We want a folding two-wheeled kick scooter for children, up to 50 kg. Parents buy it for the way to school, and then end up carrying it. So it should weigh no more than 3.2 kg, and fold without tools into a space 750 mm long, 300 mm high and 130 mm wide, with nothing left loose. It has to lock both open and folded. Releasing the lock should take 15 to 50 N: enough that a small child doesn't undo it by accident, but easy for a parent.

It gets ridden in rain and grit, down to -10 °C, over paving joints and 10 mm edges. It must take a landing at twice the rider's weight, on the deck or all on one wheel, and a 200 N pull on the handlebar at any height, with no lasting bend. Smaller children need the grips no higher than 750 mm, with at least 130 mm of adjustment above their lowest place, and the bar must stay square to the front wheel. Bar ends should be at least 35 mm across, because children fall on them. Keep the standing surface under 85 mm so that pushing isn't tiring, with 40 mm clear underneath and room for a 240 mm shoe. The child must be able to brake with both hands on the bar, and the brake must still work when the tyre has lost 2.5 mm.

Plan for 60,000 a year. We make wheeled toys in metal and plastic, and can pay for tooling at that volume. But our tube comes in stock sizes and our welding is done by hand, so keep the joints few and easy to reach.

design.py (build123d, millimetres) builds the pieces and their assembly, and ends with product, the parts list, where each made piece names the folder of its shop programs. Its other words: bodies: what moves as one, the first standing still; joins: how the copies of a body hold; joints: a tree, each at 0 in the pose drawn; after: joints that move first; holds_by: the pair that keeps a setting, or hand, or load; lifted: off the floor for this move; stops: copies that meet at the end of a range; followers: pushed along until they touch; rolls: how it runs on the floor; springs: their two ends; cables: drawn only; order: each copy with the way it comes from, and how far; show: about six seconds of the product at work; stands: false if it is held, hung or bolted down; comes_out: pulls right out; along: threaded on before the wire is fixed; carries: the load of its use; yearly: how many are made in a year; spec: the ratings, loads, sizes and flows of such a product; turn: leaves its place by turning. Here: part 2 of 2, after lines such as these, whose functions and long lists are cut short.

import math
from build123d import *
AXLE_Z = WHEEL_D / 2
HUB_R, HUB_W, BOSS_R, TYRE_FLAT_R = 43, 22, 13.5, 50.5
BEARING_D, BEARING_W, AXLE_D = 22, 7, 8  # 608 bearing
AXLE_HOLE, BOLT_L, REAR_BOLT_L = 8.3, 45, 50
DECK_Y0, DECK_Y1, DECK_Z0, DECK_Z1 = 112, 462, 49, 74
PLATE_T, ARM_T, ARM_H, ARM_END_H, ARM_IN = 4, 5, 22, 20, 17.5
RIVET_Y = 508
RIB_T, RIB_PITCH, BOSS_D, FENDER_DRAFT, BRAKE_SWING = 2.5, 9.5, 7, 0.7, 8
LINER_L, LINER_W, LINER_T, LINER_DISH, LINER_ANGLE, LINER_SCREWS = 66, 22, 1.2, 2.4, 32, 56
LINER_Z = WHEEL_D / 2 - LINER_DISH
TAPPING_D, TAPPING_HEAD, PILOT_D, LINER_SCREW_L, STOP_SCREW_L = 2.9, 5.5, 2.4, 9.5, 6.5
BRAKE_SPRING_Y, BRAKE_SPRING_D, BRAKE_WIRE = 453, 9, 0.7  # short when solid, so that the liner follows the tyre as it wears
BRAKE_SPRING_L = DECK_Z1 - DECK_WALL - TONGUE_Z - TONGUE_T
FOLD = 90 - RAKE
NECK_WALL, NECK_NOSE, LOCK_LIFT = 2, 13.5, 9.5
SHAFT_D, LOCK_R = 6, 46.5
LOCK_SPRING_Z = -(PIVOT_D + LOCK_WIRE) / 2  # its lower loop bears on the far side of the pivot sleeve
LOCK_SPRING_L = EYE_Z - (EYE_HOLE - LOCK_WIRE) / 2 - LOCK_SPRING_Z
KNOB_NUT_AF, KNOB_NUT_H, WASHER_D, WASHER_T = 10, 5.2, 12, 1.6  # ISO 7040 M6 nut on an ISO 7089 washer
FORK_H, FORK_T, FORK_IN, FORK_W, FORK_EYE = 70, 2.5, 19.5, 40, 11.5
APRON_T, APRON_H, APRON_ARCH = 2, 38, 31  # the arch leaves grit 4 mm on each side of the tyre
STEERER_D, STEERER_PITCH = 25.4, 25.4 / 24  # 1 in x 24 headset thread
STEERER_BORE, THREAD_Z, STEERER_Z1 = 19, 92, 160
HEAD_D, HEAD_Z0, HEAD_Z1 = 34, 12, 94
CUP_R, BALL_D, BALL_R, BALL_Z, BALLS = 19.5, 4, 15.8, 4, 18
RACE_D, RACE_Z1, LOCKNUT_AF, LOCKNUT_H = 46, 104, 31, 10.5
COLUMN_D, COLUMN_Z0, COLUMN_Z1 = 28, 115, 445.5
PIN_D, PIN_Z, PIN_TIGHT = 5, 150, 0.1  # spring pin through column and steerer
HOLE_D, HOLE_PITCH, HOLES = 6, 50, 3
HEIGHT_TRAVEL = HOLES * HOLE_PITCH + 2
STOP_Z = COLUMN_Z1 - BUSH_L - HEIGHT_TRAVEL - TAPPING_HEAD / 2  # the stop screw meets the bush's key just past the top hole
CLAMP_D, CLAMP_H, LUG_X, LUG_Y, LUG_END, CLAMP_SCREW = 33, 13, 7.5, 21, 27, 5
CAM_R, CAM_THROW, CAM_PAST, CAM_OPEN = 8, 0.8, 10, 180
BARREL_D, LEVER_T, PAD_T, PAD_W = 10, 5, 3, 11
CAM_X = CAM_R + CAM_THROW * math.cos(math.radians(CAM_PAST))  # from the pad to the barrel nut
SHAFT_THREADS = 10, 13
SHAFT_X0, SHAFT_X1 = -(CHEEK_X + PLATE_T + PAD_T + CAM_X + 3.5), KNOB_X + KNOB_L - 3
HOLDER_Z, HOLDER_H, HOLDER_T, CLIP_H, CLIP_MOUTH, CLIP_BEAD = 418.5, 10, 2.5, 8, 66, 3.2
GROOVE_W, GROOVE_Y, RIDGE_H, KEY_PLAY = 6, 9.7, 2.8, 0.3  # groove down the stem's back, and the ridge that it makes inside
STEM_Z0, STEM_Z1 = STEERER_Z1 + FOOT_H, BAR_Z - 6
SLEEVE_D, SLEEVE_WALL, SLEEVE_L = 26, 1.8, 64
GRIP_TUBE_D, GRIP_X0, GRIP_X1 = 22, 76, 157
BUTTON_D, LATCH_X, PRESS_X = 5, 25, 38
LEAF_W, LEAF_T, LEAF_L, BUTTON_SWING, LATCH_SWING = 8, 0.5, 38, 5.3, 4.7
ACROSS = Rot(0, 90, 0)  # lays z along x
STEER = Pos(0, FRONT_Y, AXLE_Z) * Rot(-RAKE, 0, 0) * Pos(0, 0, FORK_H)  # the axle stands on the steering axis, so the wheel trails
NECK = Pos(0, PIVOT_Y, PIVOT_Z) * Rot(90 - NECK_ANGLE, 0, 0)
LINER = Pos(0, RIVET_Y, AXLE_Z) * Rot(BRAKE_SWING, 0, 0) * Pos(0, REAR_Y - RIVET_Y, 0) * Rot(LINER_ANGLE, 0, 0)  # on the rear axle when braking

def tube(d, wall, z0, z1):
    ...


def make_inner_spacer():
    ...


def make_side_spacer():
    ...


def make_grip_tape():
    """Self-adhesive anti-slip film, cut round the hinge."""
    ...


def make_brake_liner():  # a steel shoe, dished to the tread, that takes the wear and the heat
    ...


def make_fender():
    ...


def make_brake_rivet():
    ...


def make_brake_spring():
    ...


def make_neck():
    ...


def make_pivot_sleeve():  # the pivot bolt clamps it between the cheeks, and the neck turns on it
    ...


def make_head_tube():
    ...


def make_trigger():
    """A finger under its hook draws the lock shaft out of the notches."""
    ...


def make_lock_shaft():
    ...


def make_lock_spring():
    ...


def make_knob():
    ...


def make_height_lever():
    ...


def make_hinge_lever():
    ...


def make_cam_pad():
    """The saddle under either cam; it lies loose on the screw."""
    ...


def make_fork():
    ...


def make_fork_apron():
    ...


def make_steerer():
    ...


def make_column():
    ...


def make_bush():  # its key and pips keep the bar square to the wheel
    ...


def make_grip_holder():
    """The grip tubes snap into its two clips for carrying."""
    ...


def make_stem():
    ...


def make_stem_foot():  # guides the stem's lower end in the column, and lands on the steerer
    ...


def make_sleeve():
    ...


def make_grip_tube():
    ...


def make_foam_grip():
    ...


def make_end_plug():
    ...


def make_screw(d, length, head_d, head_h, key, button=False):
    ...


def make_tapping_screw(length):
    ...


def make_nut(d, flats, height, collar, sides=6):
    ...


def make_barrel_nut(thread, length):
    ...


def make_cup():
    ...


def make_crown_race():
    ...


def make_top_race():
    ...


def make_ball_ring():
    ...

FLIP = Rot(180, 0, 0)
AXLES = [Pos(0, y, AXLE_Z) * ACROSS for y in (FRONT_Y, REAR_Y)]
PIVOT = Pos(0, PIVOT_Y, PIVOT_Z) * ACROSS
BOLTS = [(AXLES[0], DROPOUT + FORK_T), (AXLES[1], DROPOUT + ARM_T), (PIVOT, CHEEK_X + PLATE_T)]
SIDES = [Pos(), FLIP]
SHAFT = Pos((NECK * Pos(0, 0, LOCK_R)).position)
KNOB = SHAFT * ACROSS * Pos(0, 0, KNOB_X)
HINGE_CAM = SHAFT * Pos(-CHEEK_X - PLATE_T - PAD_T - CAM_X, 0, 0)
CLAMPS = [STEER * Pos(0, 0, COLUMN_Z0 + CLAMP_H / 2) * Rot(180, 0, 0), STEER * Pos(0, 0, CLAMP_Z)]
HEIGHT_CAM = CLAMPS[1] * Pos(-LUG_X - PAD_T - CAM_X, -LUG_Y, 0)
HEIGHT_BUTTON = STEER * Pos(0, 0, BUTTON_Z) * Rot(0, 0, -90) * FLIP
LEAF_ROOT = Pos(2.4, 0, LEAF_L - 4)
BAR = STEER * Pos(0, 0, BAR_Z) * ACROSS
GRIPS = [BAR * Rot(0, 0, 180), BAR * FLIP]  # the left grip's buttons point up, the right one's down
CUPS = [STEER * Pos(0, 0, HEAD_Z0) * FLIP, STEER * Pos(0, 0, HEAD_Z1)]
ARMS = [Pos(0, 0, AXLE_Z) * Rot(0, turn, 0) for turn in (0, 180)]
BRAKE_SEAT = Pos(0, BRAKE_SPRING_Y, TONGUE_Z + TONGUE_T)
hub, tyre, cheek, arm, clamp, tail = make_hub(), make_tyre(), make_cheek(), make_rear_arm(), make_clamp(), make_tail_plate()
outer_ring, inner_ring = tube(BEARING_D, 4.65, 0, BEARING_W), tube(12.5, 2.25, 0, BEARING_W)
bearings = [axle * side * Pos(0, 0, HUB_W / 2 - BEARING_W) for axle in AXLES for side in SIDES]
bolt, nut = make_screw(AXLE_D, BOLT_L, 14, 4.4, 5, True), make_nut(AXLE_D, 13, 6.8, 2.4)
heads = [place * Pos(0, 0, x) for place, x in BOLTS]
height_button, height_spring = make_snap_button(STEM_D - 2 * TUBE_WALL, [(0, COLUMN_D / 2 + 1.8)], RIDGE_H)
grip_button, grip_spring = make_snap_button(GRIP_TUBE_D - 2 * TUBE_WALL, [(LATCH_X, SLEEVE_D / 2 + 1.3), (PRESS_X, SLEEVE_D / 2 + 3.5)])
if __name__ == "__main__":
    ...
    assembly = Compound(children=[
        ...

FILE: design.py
        Pos(0, 0, DECK_Z1) * make_grip_tape(),  # Grip tape-1
        Pos() * make_fender(),  # Fender-1
        LINER * make_brake_liner(),  # Brake liner-1
        *[LINER * Pos(0, side * LINER_SCREWS / 2, LINER_Z) * FLIP * make_tapping_screw(LINER_SCREW_L) for side in (1, -1)],  # Liner screw
        *[place * Pos(ARM_IN, RIVET_Y, 0) * ACROSS * make_brake_rivet() for place in ARMS],  # Brake rivet
        BRAKE_SEAT * make_brake_spring(),  # Brake spring-1

        *[axle * hub for axle in AXLES],  # Hub
        *[axle * tyre for axle in AXLES],  # Tyre
        *[place * outer_ring for place in bearings],  # Bearing outer ring
        *[place * inner_ring for place in bearings],  # Bearing inner ring
        *[axle * make_inner_spacer() for axle in AXLES],  # Inner spacer
        *[axle * side * Pos(0, 0, HUB_W / 2) * make_side_spacer() for axle in AXLES for side in SIDES],  # Side spacer
        heads[0] * bolt,  # Front bolt-1
        heads[1] * make_screw(AXLE_D, REAR_BOLT_L, 14, 4.4, 5, True),  # Axle bolt-1
        heads[2] * bolt,  # Pivot bolt-1
        *[place * FLIP * Pos(0, 0, x) * nut for place, x in BOLTS],  # Axle nut
        PIVOT * make_pivot_sleeve(),  # Pivot sleeve-1
        NECK * make_neck(),  # Neck-1
        STEER * make_head_tube(),  # Head tube-1
        NECK * make_trigger(),  # Trigger-1
        NECK * Pos(0, 0, LOCK_SPRING_Z) * make_lock_spring(),  # Lock spring-1
        SHAFT * ACROSS * make_lock_shaft(),  # Lock shaft-1
        KNOB * make_knob(),  # Knob-1
        KNOB * make_nut(SHAFT_D, KNOB_NUT_AF, KNOB_NUT_H, 1.8),  # Knob insert-1
        KNOB * Pos(0, 0, -WASHER_T) * tube(WASHER_D, 2.8, 0, WASHER_T),  # Knob washer-1
        HINGE_CAM * make_hinge_lever(),  # Hinge lever-1
        HINGE_CAM * make_barrel_nut(SHAFT_D, CLAMP_H),  # Hinge barrel nut-1
        STEER * make_fork(),  # Fork-1
        STEER * Plane.XZ.offset(FORK_W / 2 - APRON_T).location * make_fork_apron(),  # Fork apron-1
        STEER * make_steerer(),  # Steerer-1
        STEER * make_crown_race(),  # Crown race-1
        *[place * make_cup() for place in CUPS],  # Cup
        *[place * Pos(0, 0, BALL_Z) * make_ball_ring() for place in CUPS],  # Ball ring
        STEER * make_top_race(),  # Top race-1
        STEER * Pos(0, 0, RACE_Z1) * make_nut(STEERER_D, LOCKNUT_AF, LOCKNUT_H - 2, 2, 8),  # Headset nut-1
        STEER * make_column(),  # Column-1
        STEER * Pos(0, 0, PIN_Z) * ACROSS * tube(PIN_D + PIN_TIGHT, 1, -COLUMN_D / 2, COLUMN_D / 2),  # Column pin-1
        *[place * clamp for place in CLAMPS],  # Clamp
        CLAMPS[0] * Pos(LUG_X, -LUG_Y, 0) * ACROSS * make_screw(CLAMP_SCREW, 22, 8.5, 5, 4),  # Lower clamp screw-1
        CLAMPS[0] * Pos(-LUG_X, -LUG_Y, 0) * Rot(0, -90, 0) * make_nut(CLAMP_SCREW, 8, 4.7, 1.5),  # Lower clamp nut-1
        CLAMPS[1] * Pos(LUG_X, -LUG_Y, 0) * ACROSS * make_screw(CLAMP_SCREW, 30, 8.5, 5, 4),  # Height screw-1
        *[cam * Pos(CAM_X + PAD_T, 0, 0) * Rot(0, -90, 0) * make_cam_pad() for cam in (HEIGHT_CAM, HINGE_CAM)],  # Cam pad
        HEIGHT_CAM * make_height_lever(),  # Height lever-1
        HEIGHT_CAM * make_barrel_nut(CLAMP_SCREW, 12),  # Height barrel nut-1
        STEER * Pos(0, 0, COLUMN_Z1) * make_bush(),  # Bush-1
        STEER * Pos(0, 0, HOLDER_Z) * make_grip_holder(),  # Grip holder-1
        STEER * make_stem(),  # Stem-1
        STEER * Pos(0, 0, STEM_Z0) * make_stem_foot(),  # Stem foot-1
        STEER * Pos(0, GROOVE_Y, STOP_Z) * Rot(-90, 0, 0) * make_tapping_screw(STOP_SCREW_L),  # Stop screw-1
        HEIGHT_BUTTON * LEAF_ROOT * Rot(0, BUTTON_SWING, 0) * LEAF_ROOT.inverse() * height_button,  # Height button-1
        HEIGHT_BUTTON * height_spring,  # Height spring-1
        BAR * make_sleeve(),  # Sleeve-1
        *[place * make_grip_tube() for place in GRIPS],  # Grip tube
        *[place * grip_button for place in GRIPS],  # Grip button
        *[place * grip_spring for place in GRIPS],  # Grip spring
        *[place * make_foam_grip() for place in GRIPS],  # Foam grip
        *[place * Pos(0, 0, GRIP_X1) * make_end_plug() for place in GRIPS],  # End plug
    ])


def made(name, material, finish, **more):
    return {name: {"folder": name.lower().replace(" ", "_"), "material": material, "finish": finish, **more}}


def bought(name, what, **more):
    return {name: {"bought": what, **more}}


def thread(male, d, pitch, start, end):
    return {"male": male, "d": d, "pitch": pitch, "from": start, "to": end}


def at(place, x=0, y=0, z=0):
    return list((place * Pos(x, y, z)).position)


def way(place, x=0, y=0, z=0):
    return list((place * Pos(x, y, z)).position - place.position)


BLACK, BLUE, BRIGHT = "black paint", "#19a6ee plastic", "polished aluminium"
HEADSET = {"material": "case-hardening steel 16MnCr5", "finish": "chrome"}
AXIS, UP_NECK = way(STEER, z=1), way(NECK, z=1)
SNAP = {"material": "spring steel", "grams": 2, "flexible": True}
HEIGHT_SNAP, GRIP_SNAP = "V spring clip with one button 5 mm, for 24 mm tube", "V spring clip with latch and push button 5 mm, for 22 mm tube"


def copies(name, *numbers):
    return [f"{name}-{n}" for n in numbers or (1,)]


def put(names, start=None, travel=None):
    return {"put": names.split(", "), **({"from": start, "travel": travel} if start else {})}


def minus(vector):
    return [-v for v in vector]


def wheel_steps(n):
    a, b = 2 * n - 1, 2 * n
    return {"group": f"wheel {n}", "steps": [
        put(f"Hub-{n}"), {"put": [f"Tyre-{n}"], "in_place": "poured"},
        put(f"Bearing outer ring-{a}, Bearing inner ring-{a}", LEFT, 15), put(f"Inner spacer-{n}", RIGHT, 25),
        put(f"Bearing outer ring-{b}, Bearing inner ring-{b}", RIGHT, 15)]}


def spacer_steps(n, out):
    """Once the wheel is in place, each side spacer is slid in between its bearing and the dropout."""
    return [{"put": [f"Side spacer-{m}"], "path": [out, [side * 20, 0, 0]]} for m, side in ((2 * n - 1, 1), (2 * n, -1))]


def grip_steps(n, out):
    return {"group": f"grip {n}", "steps": [
        put(f"Grip tube-{n}"), put(f"Grip button-{n}, Grip spring-{n}", minus(out), 90), put(f"Foam grip-{n}", out, 90), put(f"End plug-{n}", out, 20)]}


def leaf(name, on, spring, place, last, swing):
    """The leg of a V-spring that carries its buttons."""
    return {"name": name, "type": "hinge", "on": on, "moves": name, "at": at(place, 2.4, 0, last + LEAF_L - 4), "axis": way(place, y=1), "range": swing, "flexes": spring}


LEFT, RIGHT, FRONT, REAR, ABOVE = [1, 0, 0], [-1, 0, 0], [0, -1, 0], [0, 1, 0], [0, 0, 1]
product = {
    "name": "Folding kick scooter",
    "yearly": 60000,
    "pieces": {
        **made("Deck", "aluminium 6061-T4", BLACK),
        **made("Nose plate", "aluminium 5052-H32", BLACK),
        **made("Tail plate", "aluminium 5052-H32", BLACK),
        **made("Cheek", "aluminium 6061-T4", BLACK),
        **made("Rear arm", "aluminium 6061-T4", BLACK),
        **made("Grip tape", "PVC", "#3a3a3a plastic"),
        **made("Fender", "PA6-GF30", "black plastic"),
        **made("Brake liner", "stainless steel 430", "stainless steel"),
        **made("Brake rivet", "cold-heading steel C10C", "zinc steel", set=True),
        **made("Brake spring", "stainless steel 304", "stainless steel"),
        **made("Hub", "PP", BLUE),  # UV-stabilised impact copolymer, tough to -20 C
        **made("Tyre", "TPU", "black plastic"),  # cast polyurethane, poured round the hub and cured warm
        **made("Inner spacer", "cold-heading steel C10C", "zinc steel"),
        **made("Side spacer", "cold-heading steel C10C", "zinc steel"),
        **made("Pivot sleeve", "cold-heading steel C10C", "zinc steel"),
        **made("Neck", "mild steel S235", BLACK),
        **made("Head tube", "mild steel S235", BLACK),
        **made("Trigger", "PA6-GF30", "black plastic"),
        **made("Lock spring", "stainless steel 304", "stainless steel"),
        **made("Lock shaft", "bolt steel 23MnB4", "zinc steel",
               threads=[thread(True, SHAFT_D, 1, [0, 0, x], [0, 0, x + run]) for x, run in ((SHAFT_X0, SHAFT_THREADS[0]), (SHAFT_X1, -SHAFT_THREADS[1]))]),
        **made("Knob", "PA6", "#a8abb0 plastic"),
        **made("Hinge lever", "aluminium A380", BRIGHT),
        **made("Height lever", "aluminium A380", BRIGHT),
        **made("Cam pad", "acetal (POM)", "#c8cacc plastic"),
        **made("Clamp", "aluminium 6061-T6", BRIGHT),
        **made("Fork", "mild steel S235", BLACK),
        **made("Fork apron", "mild steel S235", BLACK),
        **made("Steerer", "structural steel S355", BLACK, threads=[thread(True, STEERER_D, STEERER_PITCH, [0, 0, STEERER_Z1], [0, 0, THREAD_Z])]),
        **made("Column", "structural steel S355", BLACK),
        **made("Bush", "PA6", "black plastic"),
        **made("Grip holder", "PP", "black plastic"),
        **made("Stem", "aluminium 6061-T4", BRIGHT),
        **made("Stem foot", "PA6", "black plastic"),
        **made("Sleeve", "aluminium 6061-T4", BRIGHT),
        **made("Grip tube", "aluminium 6061-T6", BRIGHT),
        **made("Foam grip", "foam", "black rubber"),

        **made("End plug", "PP", BLUE),
        **bought("Bearing outer ring", "BEARING 608"),  # ordered with seals, 608-2RS
        **bought("Bearing inner ring", "BEARING 608"),
        **bought("Axle bolt", f"ISO7380 M8x{REAR_BOLT_L}", finish="zinc steel"),
        **bought("Front bolt", f"ISO7380 M8x{BOLT_L}", finish="zinc steel"),
        **bought("Pivot bolt", f"ISO7380 M8x{BOLT_L}", finish="zinc steel"),  # tightened to 15 Nm on the pivot sleeve
        **bought("Liner screw", f"TAPPING {TAPPING_D}x{LINER_SCREW_L}", material="stainless steel 304", finish="stainless steel"),  # A2, as noble as the wet liner
        **bought("Stop screw", f"TAPPING {TAPPING_D}x{STOP_SCREW_L}", finish="zinc steel"),
        **bought("Axle nut", "ISO7040 M8", finish="zinc steel"),
        **bought("Lower clamp screw", "ISO4762 M5x22", finish="zinc steel"),
        **bought("Lower clamp nut", "ISO7040 M5", finish="zinc steel"),
        **bought("Column pin", "slotted spring pin 5 x 28", material="spring steel", finish="zinc steel", grams=2.8),
        **bought("Height screw", "ISO4762 M5x30", finish="zinc steel"),  # with a nylon patch that keeps its setting
        **bought("Knob insert", "ISO7040 M6", finish="zinc steel"),  # its nylon ring keeps the setting while the cam is open
        **bought("Knob washer", "ISO7089 M6", finish="blackened steel"),
        **bought("Hinge barrel nut", "quick-release barrel nut M6, 10 x 13", material="mild steel S235", finish="zinc steel", grams=6.2,
                 threads=[thread(False, SHAFT_D, 1, [-5, 0, 0], [5, 0, 0])]),
        **bought("Height barrel nut", "quick-release barrel nut M5, 10 x 12", material="mild steel S235", finish="zinc steel", grams=6,
                 threads=[thread(False, CLAMP_SCREW, 0.8, [-5, 0, 0], [5, 0, 0])]),
        **bought("Cup", "headset cup 1 in, 30.2 mm", grams=22, **HEADSET),
        **bought("Ball ring", "headset ball retainer 1 in, 5/32 in balls", material="bearing steel 100Cr6", finish="steel", grams=5),
        **bought("Crown race", "headset crown race 1 in, 26.4 mm", material=HEADSET["material"], finish="blackened steel", grams=15),
        **bought("Top race", "headset screwed race 1 in x 24, knurled", grams=36, **HEADSET,
                 threads=[thread(False, STEERER_D, STEERER_PITCH, [0, 0, HEAD_Z1 + BALL_Z], [0, 0, RACE_Z1])]),
        **bought("Headset nut", "headset lock nut 1 in x 24", grams=22, **HEADSET,
                 threads=[thread(False, STEERER_D, STEERER_PITCH, [0, 0, 0], [0, 0, LOCKNUT_H])]),
        **bought("Height button", HEIGHT_SNAP, finish="brass", **SNAP),
        **bought("Height spring", HEIGHT_SNAP, finish="zinc steel", **SNAP),
        **bought("Grip button", GRIP_SNAP, finish="brass", **SNAP),
        **bought("Grip spring", GRIP_SNAP, finish="zinc steel", **SNAP),
    },

    "bodies": {
        "deck": ["Deck-1"],
        "brake": ["Fender-1", "Brake liner-1", *copies("Liner screw", 1, 2)],
        "rear wheel": ["Hub-2", "Tyre-2", *copies("Bearing outer ring", 3, 4)],
        "neck": ["Neck-1", "Head tube-1", *copies("Cup", 1, 2), *copies("Ball ring", 1, 2)],  # the ball rings roll round at half the fork's turn
        "lock": ["Trigger-1", "Lock shaft-1", "Knob-1", "Knob insert-1", "Knob washer-1", "Hinge barrel nut-1", "Cam pad-2"],
        "hinge lever": ["Hinge lever-1"],
        "column": ["Fork-1", "Fork apron-1", "Steerer-1", "Crown race-1", "Top race-1", "Headset nut-1", "Column-1", *copies("Clamp", 1, 2),
                   "Lower clamp screw-1", "Lower clamp nut-1", "Column pin-1", "Height screw-1", "Height barrel nut-1", "Cam pad-1", "Bush-1", "Grip holder-1",
                   "Front bolt-1", "Axle nut-1", "Inner spacer-1", *copies("Side spacer", 1, 2), *copies("Bearing inner ring", 1, 2)],
        "front wheel": ["Hub-1", "Tyre-1", *copies("Bearing outer ring", 1, 2)],
        "height lever": ["Height lever-1"],
        "bar": ["Stem-1", "Sleeve-1", "Height spring-1", "Stem foot-1", "Stop screw-1"],
        "height button": ["Height button-1"], "left button": ["Grip button-1"], "right button": ["Grip button-2"],
        "left grip": ["Grip tube-1", "Grip spring-1", "Foam grip-1", "End plug-1"],
        "right grip": ["Grip tube-2", "Grip spring-2", "Foam grip-2", "End plug-2"],
    },
    "joins": [
        # TIG on the aluminium, which is welded in T4 and then aged to T6; MIG on the steel
        *[[c, "Deck-1", "weld"] for c in ["Nose plate-1", *copies("Tail plate", 1, 2), *copies("Cheek", 1, 2), *copies("Rear arm", 1, 2)]],
        ["Neck-1", "Head tube-1", "weld"], ["Steerer-1", "Fork-1", "weld"], ["Fork apron-1", "Fork-1", "weld"], ["Stem-1", "Sleeve-1", "weld"],
        ["Grip tape-1", "Deck-1", "glue"], ["Crown race-1", "Steerer-1", "press"], ["Grip holder-1", "Column-1", "press"],
        ["Bush-1", "Column-1", "snap"],  # once the stem is in, the pips can't leave their holes
        ["Stop screw-1", "Stem-1", "glue"],  # thread locker, as the bush's key knocks on its head
        ["Knob insert-1", "Knob-1", "press"], ["Stem foot-1", "Stem-1", "snap"],
        ["Column-1", "Steerer-1", "clamp"],  # by the lower clamp, its screw tightened to 2 Nm above the lock nut's running torque
        ["Column pin-1", "Steerer-1", "press"], ["Column pin-1", "Column-1", "press"],  # keeps the column square to the wheel when the clamp would slip
        ["Height spring-1", "Stem-1", "clamp"], ["Grip spring-1", "Grip tube-1", "clamp"], ["Grip spring-2", "Grip tube-2", "clamp"],
        *[[f"Bearing outer ring-{n}", f"Hub-{(n + 1) // 2}", "press"] for n in (1, 2, 3, 4)],
        *[join for n in (1, 2) for join in (
            [f"Tyre-{n}", f"Hub-{n}", "overmould"], [f"Brake rivet-{n}", f"Rear arm-{n}", "stake"], [f"Cup-{n}", "Head tube-1", "press"],
            [f"Rear arm-{n}", f"Tail plate-{n}", "weld"], [f"Clamp-{n}", "Column-1", "clamp"],
            [f"Foam grip-{n}", f"Grip tube-{n}", "press"], [f"End plug-{n}", f"Grip tube-{n}", "press"])],
    ],
    "joints": [
        {"name": "rear wheel", "type": "hinge", "on": "deck", "moves": "rear wheel", "at": at(AXLES[1]), "axis": LEFT},
        {"name": "brake", "type": "hinge", "on": "deck", "moves": "brake", "at": [0, RIVET_Y, AXLE_Z], "axis": RIGHT, "range": [0, BRAKE_SWING]},
        {"name": "fold", "type": "hinge", "on": "deck", "moves": "neck", "at": at(PIVOT), "axis": RIGHT, "range": [0, FOLD],
         "after": {"hinge cam": CAM_OPEN, "lock": LOCK_LIFT}, "holds_by": ["Lock shaft-1", "Cheek-1"], "lifted": True},
        {"name": "lock", "type": "slide", "on": "neck", "moves": "lock", "at": at(SHAFT), "axis": UP_NECK, "range": [0, LOCK_LIFT], "after": {"hinge cam": CAM_OPEN}},
        {"name": "hinge cam", "type": "hinge", "on": "lock", "moves": "hinge lever", "at": at(HINGE_CAM), "axis": ABOVE, "range": [0, CAM_OPEN],
         "holds_by": ["Hinge lever-1", "Cam pad-2"]},
        {"name": "steer", "type": "hinge", "on": "neck", "moves": "column", "at": at(STEER), "axis": AXIS, "holds_by": "hand"},
        {"name": "front wheel", "type": "hinge", "on": "column", "moves": "front wheel", "at": at(AXLES[0]), "axis": LEFT},
        {"name": "height cam", "type": "hinge", "on": "column", "moves": "height lever", "at": at(HEIGHT_CAM), "axis": AXIS, "range": [0, CAM_OPEN],
         "holds_by": ["Height lever-1", "Cam pad-1"]},
        # The shut cam grips the stem through the bush at any height; the button backs it up in the three holes
        {"name": "height", "type": "slide", "on": "column", "moves": "bar", "at": at(CLAMPS[1]), "axis": AXIS, "range": [0, HEIGHT_TRAVEL],
         "after": {"height cam": CAM_OPEN}, "holds_by": ["Height button-1", "Column-1"]},
        *[{"name": f"{side} grip", "type": "slide", "on": "bar", "moves": f"{side} grip", "at": at(GRIPS[n], z=LATCH_X), "axis": way(GRIPS[n], z=1),
           "range": [0, SLEEVE_L / 2 + 5], "comes_out": True, "after": {f"{side} button": LATCH_SWING}, "holds_by": [f"Grip button-{n + 1}", "Sleeve-1"]}
          for n, side in enumerate(("left", "right"))],
        leaf("height button", "bar", "Height spring-1", HEIGHT_BUTTON, 0, [-BUTTON_SWING, 0]),
        leaf("left button", "left grip", "Grip spring-1", GRIPS[0], PRESS_X, [0, LATCH_SWING]),
        leaf("right button", "right grip", "Grip spring-2", GRIPS[1], PRESS_X, [0, LATCH_SWING]),
    ],
    "followers": [{"joint": "height button", "between": ["Height button-1", "Column-1"], "toward": -1}],  # a finger presses it out of each hole
    "stops": [
        {"joint": "brake", "at": 0, "between": ["Fender-1", "Deck-1"]}, {"joint": "brake", "at": BRAKE_SWING, "between": ["Brake liner-1", "Tyre-2"]},
        {"joint": "lock", "at": 0, "between": ["Lock shaft-1", "Cheek-1"]}, {"joint": "lock", "at": LOCK_LIFT, "between": ["Lock shaft-1", "Neck-1"]},
        {"joint": "height", "at": 0, "between": ["Stem foot-1", "Steerer-1"]}, {"joint": "height", "at": HEIGHT_TRAVEL, "between": ["Stop screw-1", "Bush-1"]},
        {"joint": "height cam", "at": 0, "between": ["Height lever-1", "Clamp-2"]}, {"joint": "height cam", "at": CAM_OPEN, "between": ["Height lever-1", "Height screw-1"]},
        {"joint": "hinge cam", "at": 0, "between": ["Hinge lever-1", "Cheek-2"]}, {"joint": "hinge cam", "at": CAM_OPEN, "between": ["Hinge lever-1", "Lock shaft-1"]},
    ],
    "springs": [
        # Its loops stand crosswise; the lower one turns round the pivot sleeve, so folding doesn't stretch it
        {"copy": "Lock spring-1", "from": ["deck", at(NECK, z=LOCK_SPRING_Z)], "to": ["lock", at(NECK, z=LOCK_SPRING_Z + LOCK_SPRING_L)]},
        {"copy": "Brake spring-1", "from": ["brake", at(BRAKE_SEAT)], "to": ["deck", at(BRAKE_SEAT, z=BRAKE_SPRING_L)]},
    ],
    # The elastic tether, 250 long, is tied to both V-springs and lies slack until the grips are parked
    "cables": [{"d": 2.5, "finish": "black rubber", "through": [
        ["left grip", at(GRIPS[0], z=PRESS_X + LEAF_L - 1), RIGHT], ["right grip", at(GRIPS[1], z=PRESS_X + LEAF_L - 1), RIGHT]]}],
    "rolls": {"along": FRONT, "wheels": [["front wheel", "Tyre-1"], ["rear wheel", "Tyre-2"]]},
    "stands": False,  # the floor carries both tyres, and the rider only balances it
    "carries": [{"on": ["Deck-1"], "newtons": 500}],
    "order": [
        put("Deck-1"), put("Rear arm-1, Rear arm-2", REAR, 55), put("Tail plate-1, Tail plate-2", ABOVE, 30), put("Nose plate-1", FRONT, 10), put("Cheek-1, Cheek-2", ABOVE, 10),
        {"group": "fender", "steps": [
            put("Fender-1"), put("Brake liner-1", way(LINER, z=-1), 15), put("Liner screw-1, Liner screw-2", way(LINER, z=-1), 15), put("Brake spring-1", ABOVE, 20)]},
        {"put": ["@fender"], "turn": {"at": [0, BRAKE_SPRING_Y - 7, DECK_Z1], "axis": LEFT, "angle": 22}, "path": [[0, 14, 0], [0, 0, 40]]},
        put("Brake rivet-1", RIGHT, 12), put("Brake rivet-2", LEFT, 12), put("Grip tape-1", ABOVE, 10),
        wheel_steps(2), put("@wheel 2", [0, 0.5, -0.87], 130), *spacer_steps(2, [0, 20, 0]), put("Axle bolt-1", LEFT, 55), put("Axle nut-2", RIGHT, 15),
        {"group": "neck", "steps": [
            put("Neck-1"), put("Head tube-1", way(STEER, y=-1), 30), put("Cup-1", minus(AXIS), 15), put("Cup-2", AXIS, 15),
            put("Trigger-1", way(NECK, y=1), 35), put("Lock spring-1", minus(UP_NECK), 55), put("Pivot sleeve-1", LEFT, 30)]},
        put("@neck", UP_NECK, 80), put("Pivot bolt-1", LEFT, 50), put("Axle nut-3", RIGHT, 15),
        {"group": "quick release", "steps": [
            put("Hinge lever-1"), put("Hinge barrel nut-1", ABOVE, 20), put("Lock shaft-1", LEFT, 20), put("Cam pad-2", LEFT, 60)]},
        put("@quick release", RIGHT, 60),  # thread locker keeps the shaft in its barrel nut
        {"group": "knob", "steps": [put("Knob-1"), put("Knob insert-1", RIGHT, 15)]}, put("Knob washer-1", LEFT, 20), put("@knob", LEFT, 20),
        {"group": "fork", "steps": [
            put("Fork-1"), put("Steerer-1", AXIS, 10), put("Fork apron-1", way(STEER, y=-1), 10), put("Crown race-1", AXIS, 170), put("Ball ring-1", AXIS, 170)]},
        put("@fork", minus(AXIS), 170), put("Ball ring-2", AXIS, 70), put("Top race-1", AXIS, 70), put("Headset nut-1", AXIS, 70),
        wheel_steps(1), put("@wheel 1", minus(AXIS), 90), *spacer_steps(1, way(STEER, z=-20)), put("Front bolt-1", LEFT, 50), put("Axle nut-1", RIGHT, 15),
        {"group": "bar", "steps": [put("Stem-1"), put("Sleeve-1", AXIS, 20), put("Height button-1, Height spring-1", minus(AXIS), 100)]},
        {"group": "column", "steps": [
            put("Column-1"), put("Grip holder-1", AXIS, 40), put("Bush-1", AXIS, 35), put("Clamp-2", AXIS, 20), put("Clamp-1", minus(AXIS), 20),
            put("@bar", AXIS, 300), put("Stem foot-1", minus(AXIS), 70), put("Stop screw-1", way(STEER, y=1), 15)]},
        put("@column", AXIS, 55), put("Lower clamp screw-1", LEFT, 30), put("Lower clamp nut-1", RIGHT, 15), put("Column pin-1", LEFT, 30),
        put("Cam pad-1", RIGHT, 10),
        {"group": "height lever", "steps": [put("Height lever-1"), put("Height barrel nut-1", AXIS, 20)]}, put("@height lever", RIGHT, 40), put("Height screw-1", LEFT, 35),
        grip_steps(1, LEFT), put("@grip 1", LEFT, 40), grip_steps(2, RIGHT), put("@grip 2", RIGHT, 40),
    ],
    "show": [
        {"move": {"height cam": CAM_OPEN}, "seconds": 0.3}, {"move": {"height": 2 * HOLE_PITCH}, "seconds": 0.6}, {"move": {"height cam": 0}, "seconds": 0.3},
        {"move": {"roll": 200, "steer": 25}, "seconds": 0.8}, {"move": {"roll": 400, "steer": 0}, "seconds": 0.8}, {"move": {"brake": BRAKE_SWING}, "seconds": 0.3},
        {"move": {"brake": 0, "height cam": CAM_OPEN, "hinge cam": CAM_OPEN}, "seconds": 0.4}, {"move": {"height": 0, "lock": LOCK_LIFT}, "seconds": 0.6},
        {"move": {"fold": FOLD, "height cam": 0}, "seconds": 1.4}, {"move": {"lock": 0}, "seconds": 0.3}, {"move": {"hinge cam": 0}, "seconds": 0.3},
    ],
    "spec": {"size": [320, 643, 665], "grams": 2800},
}
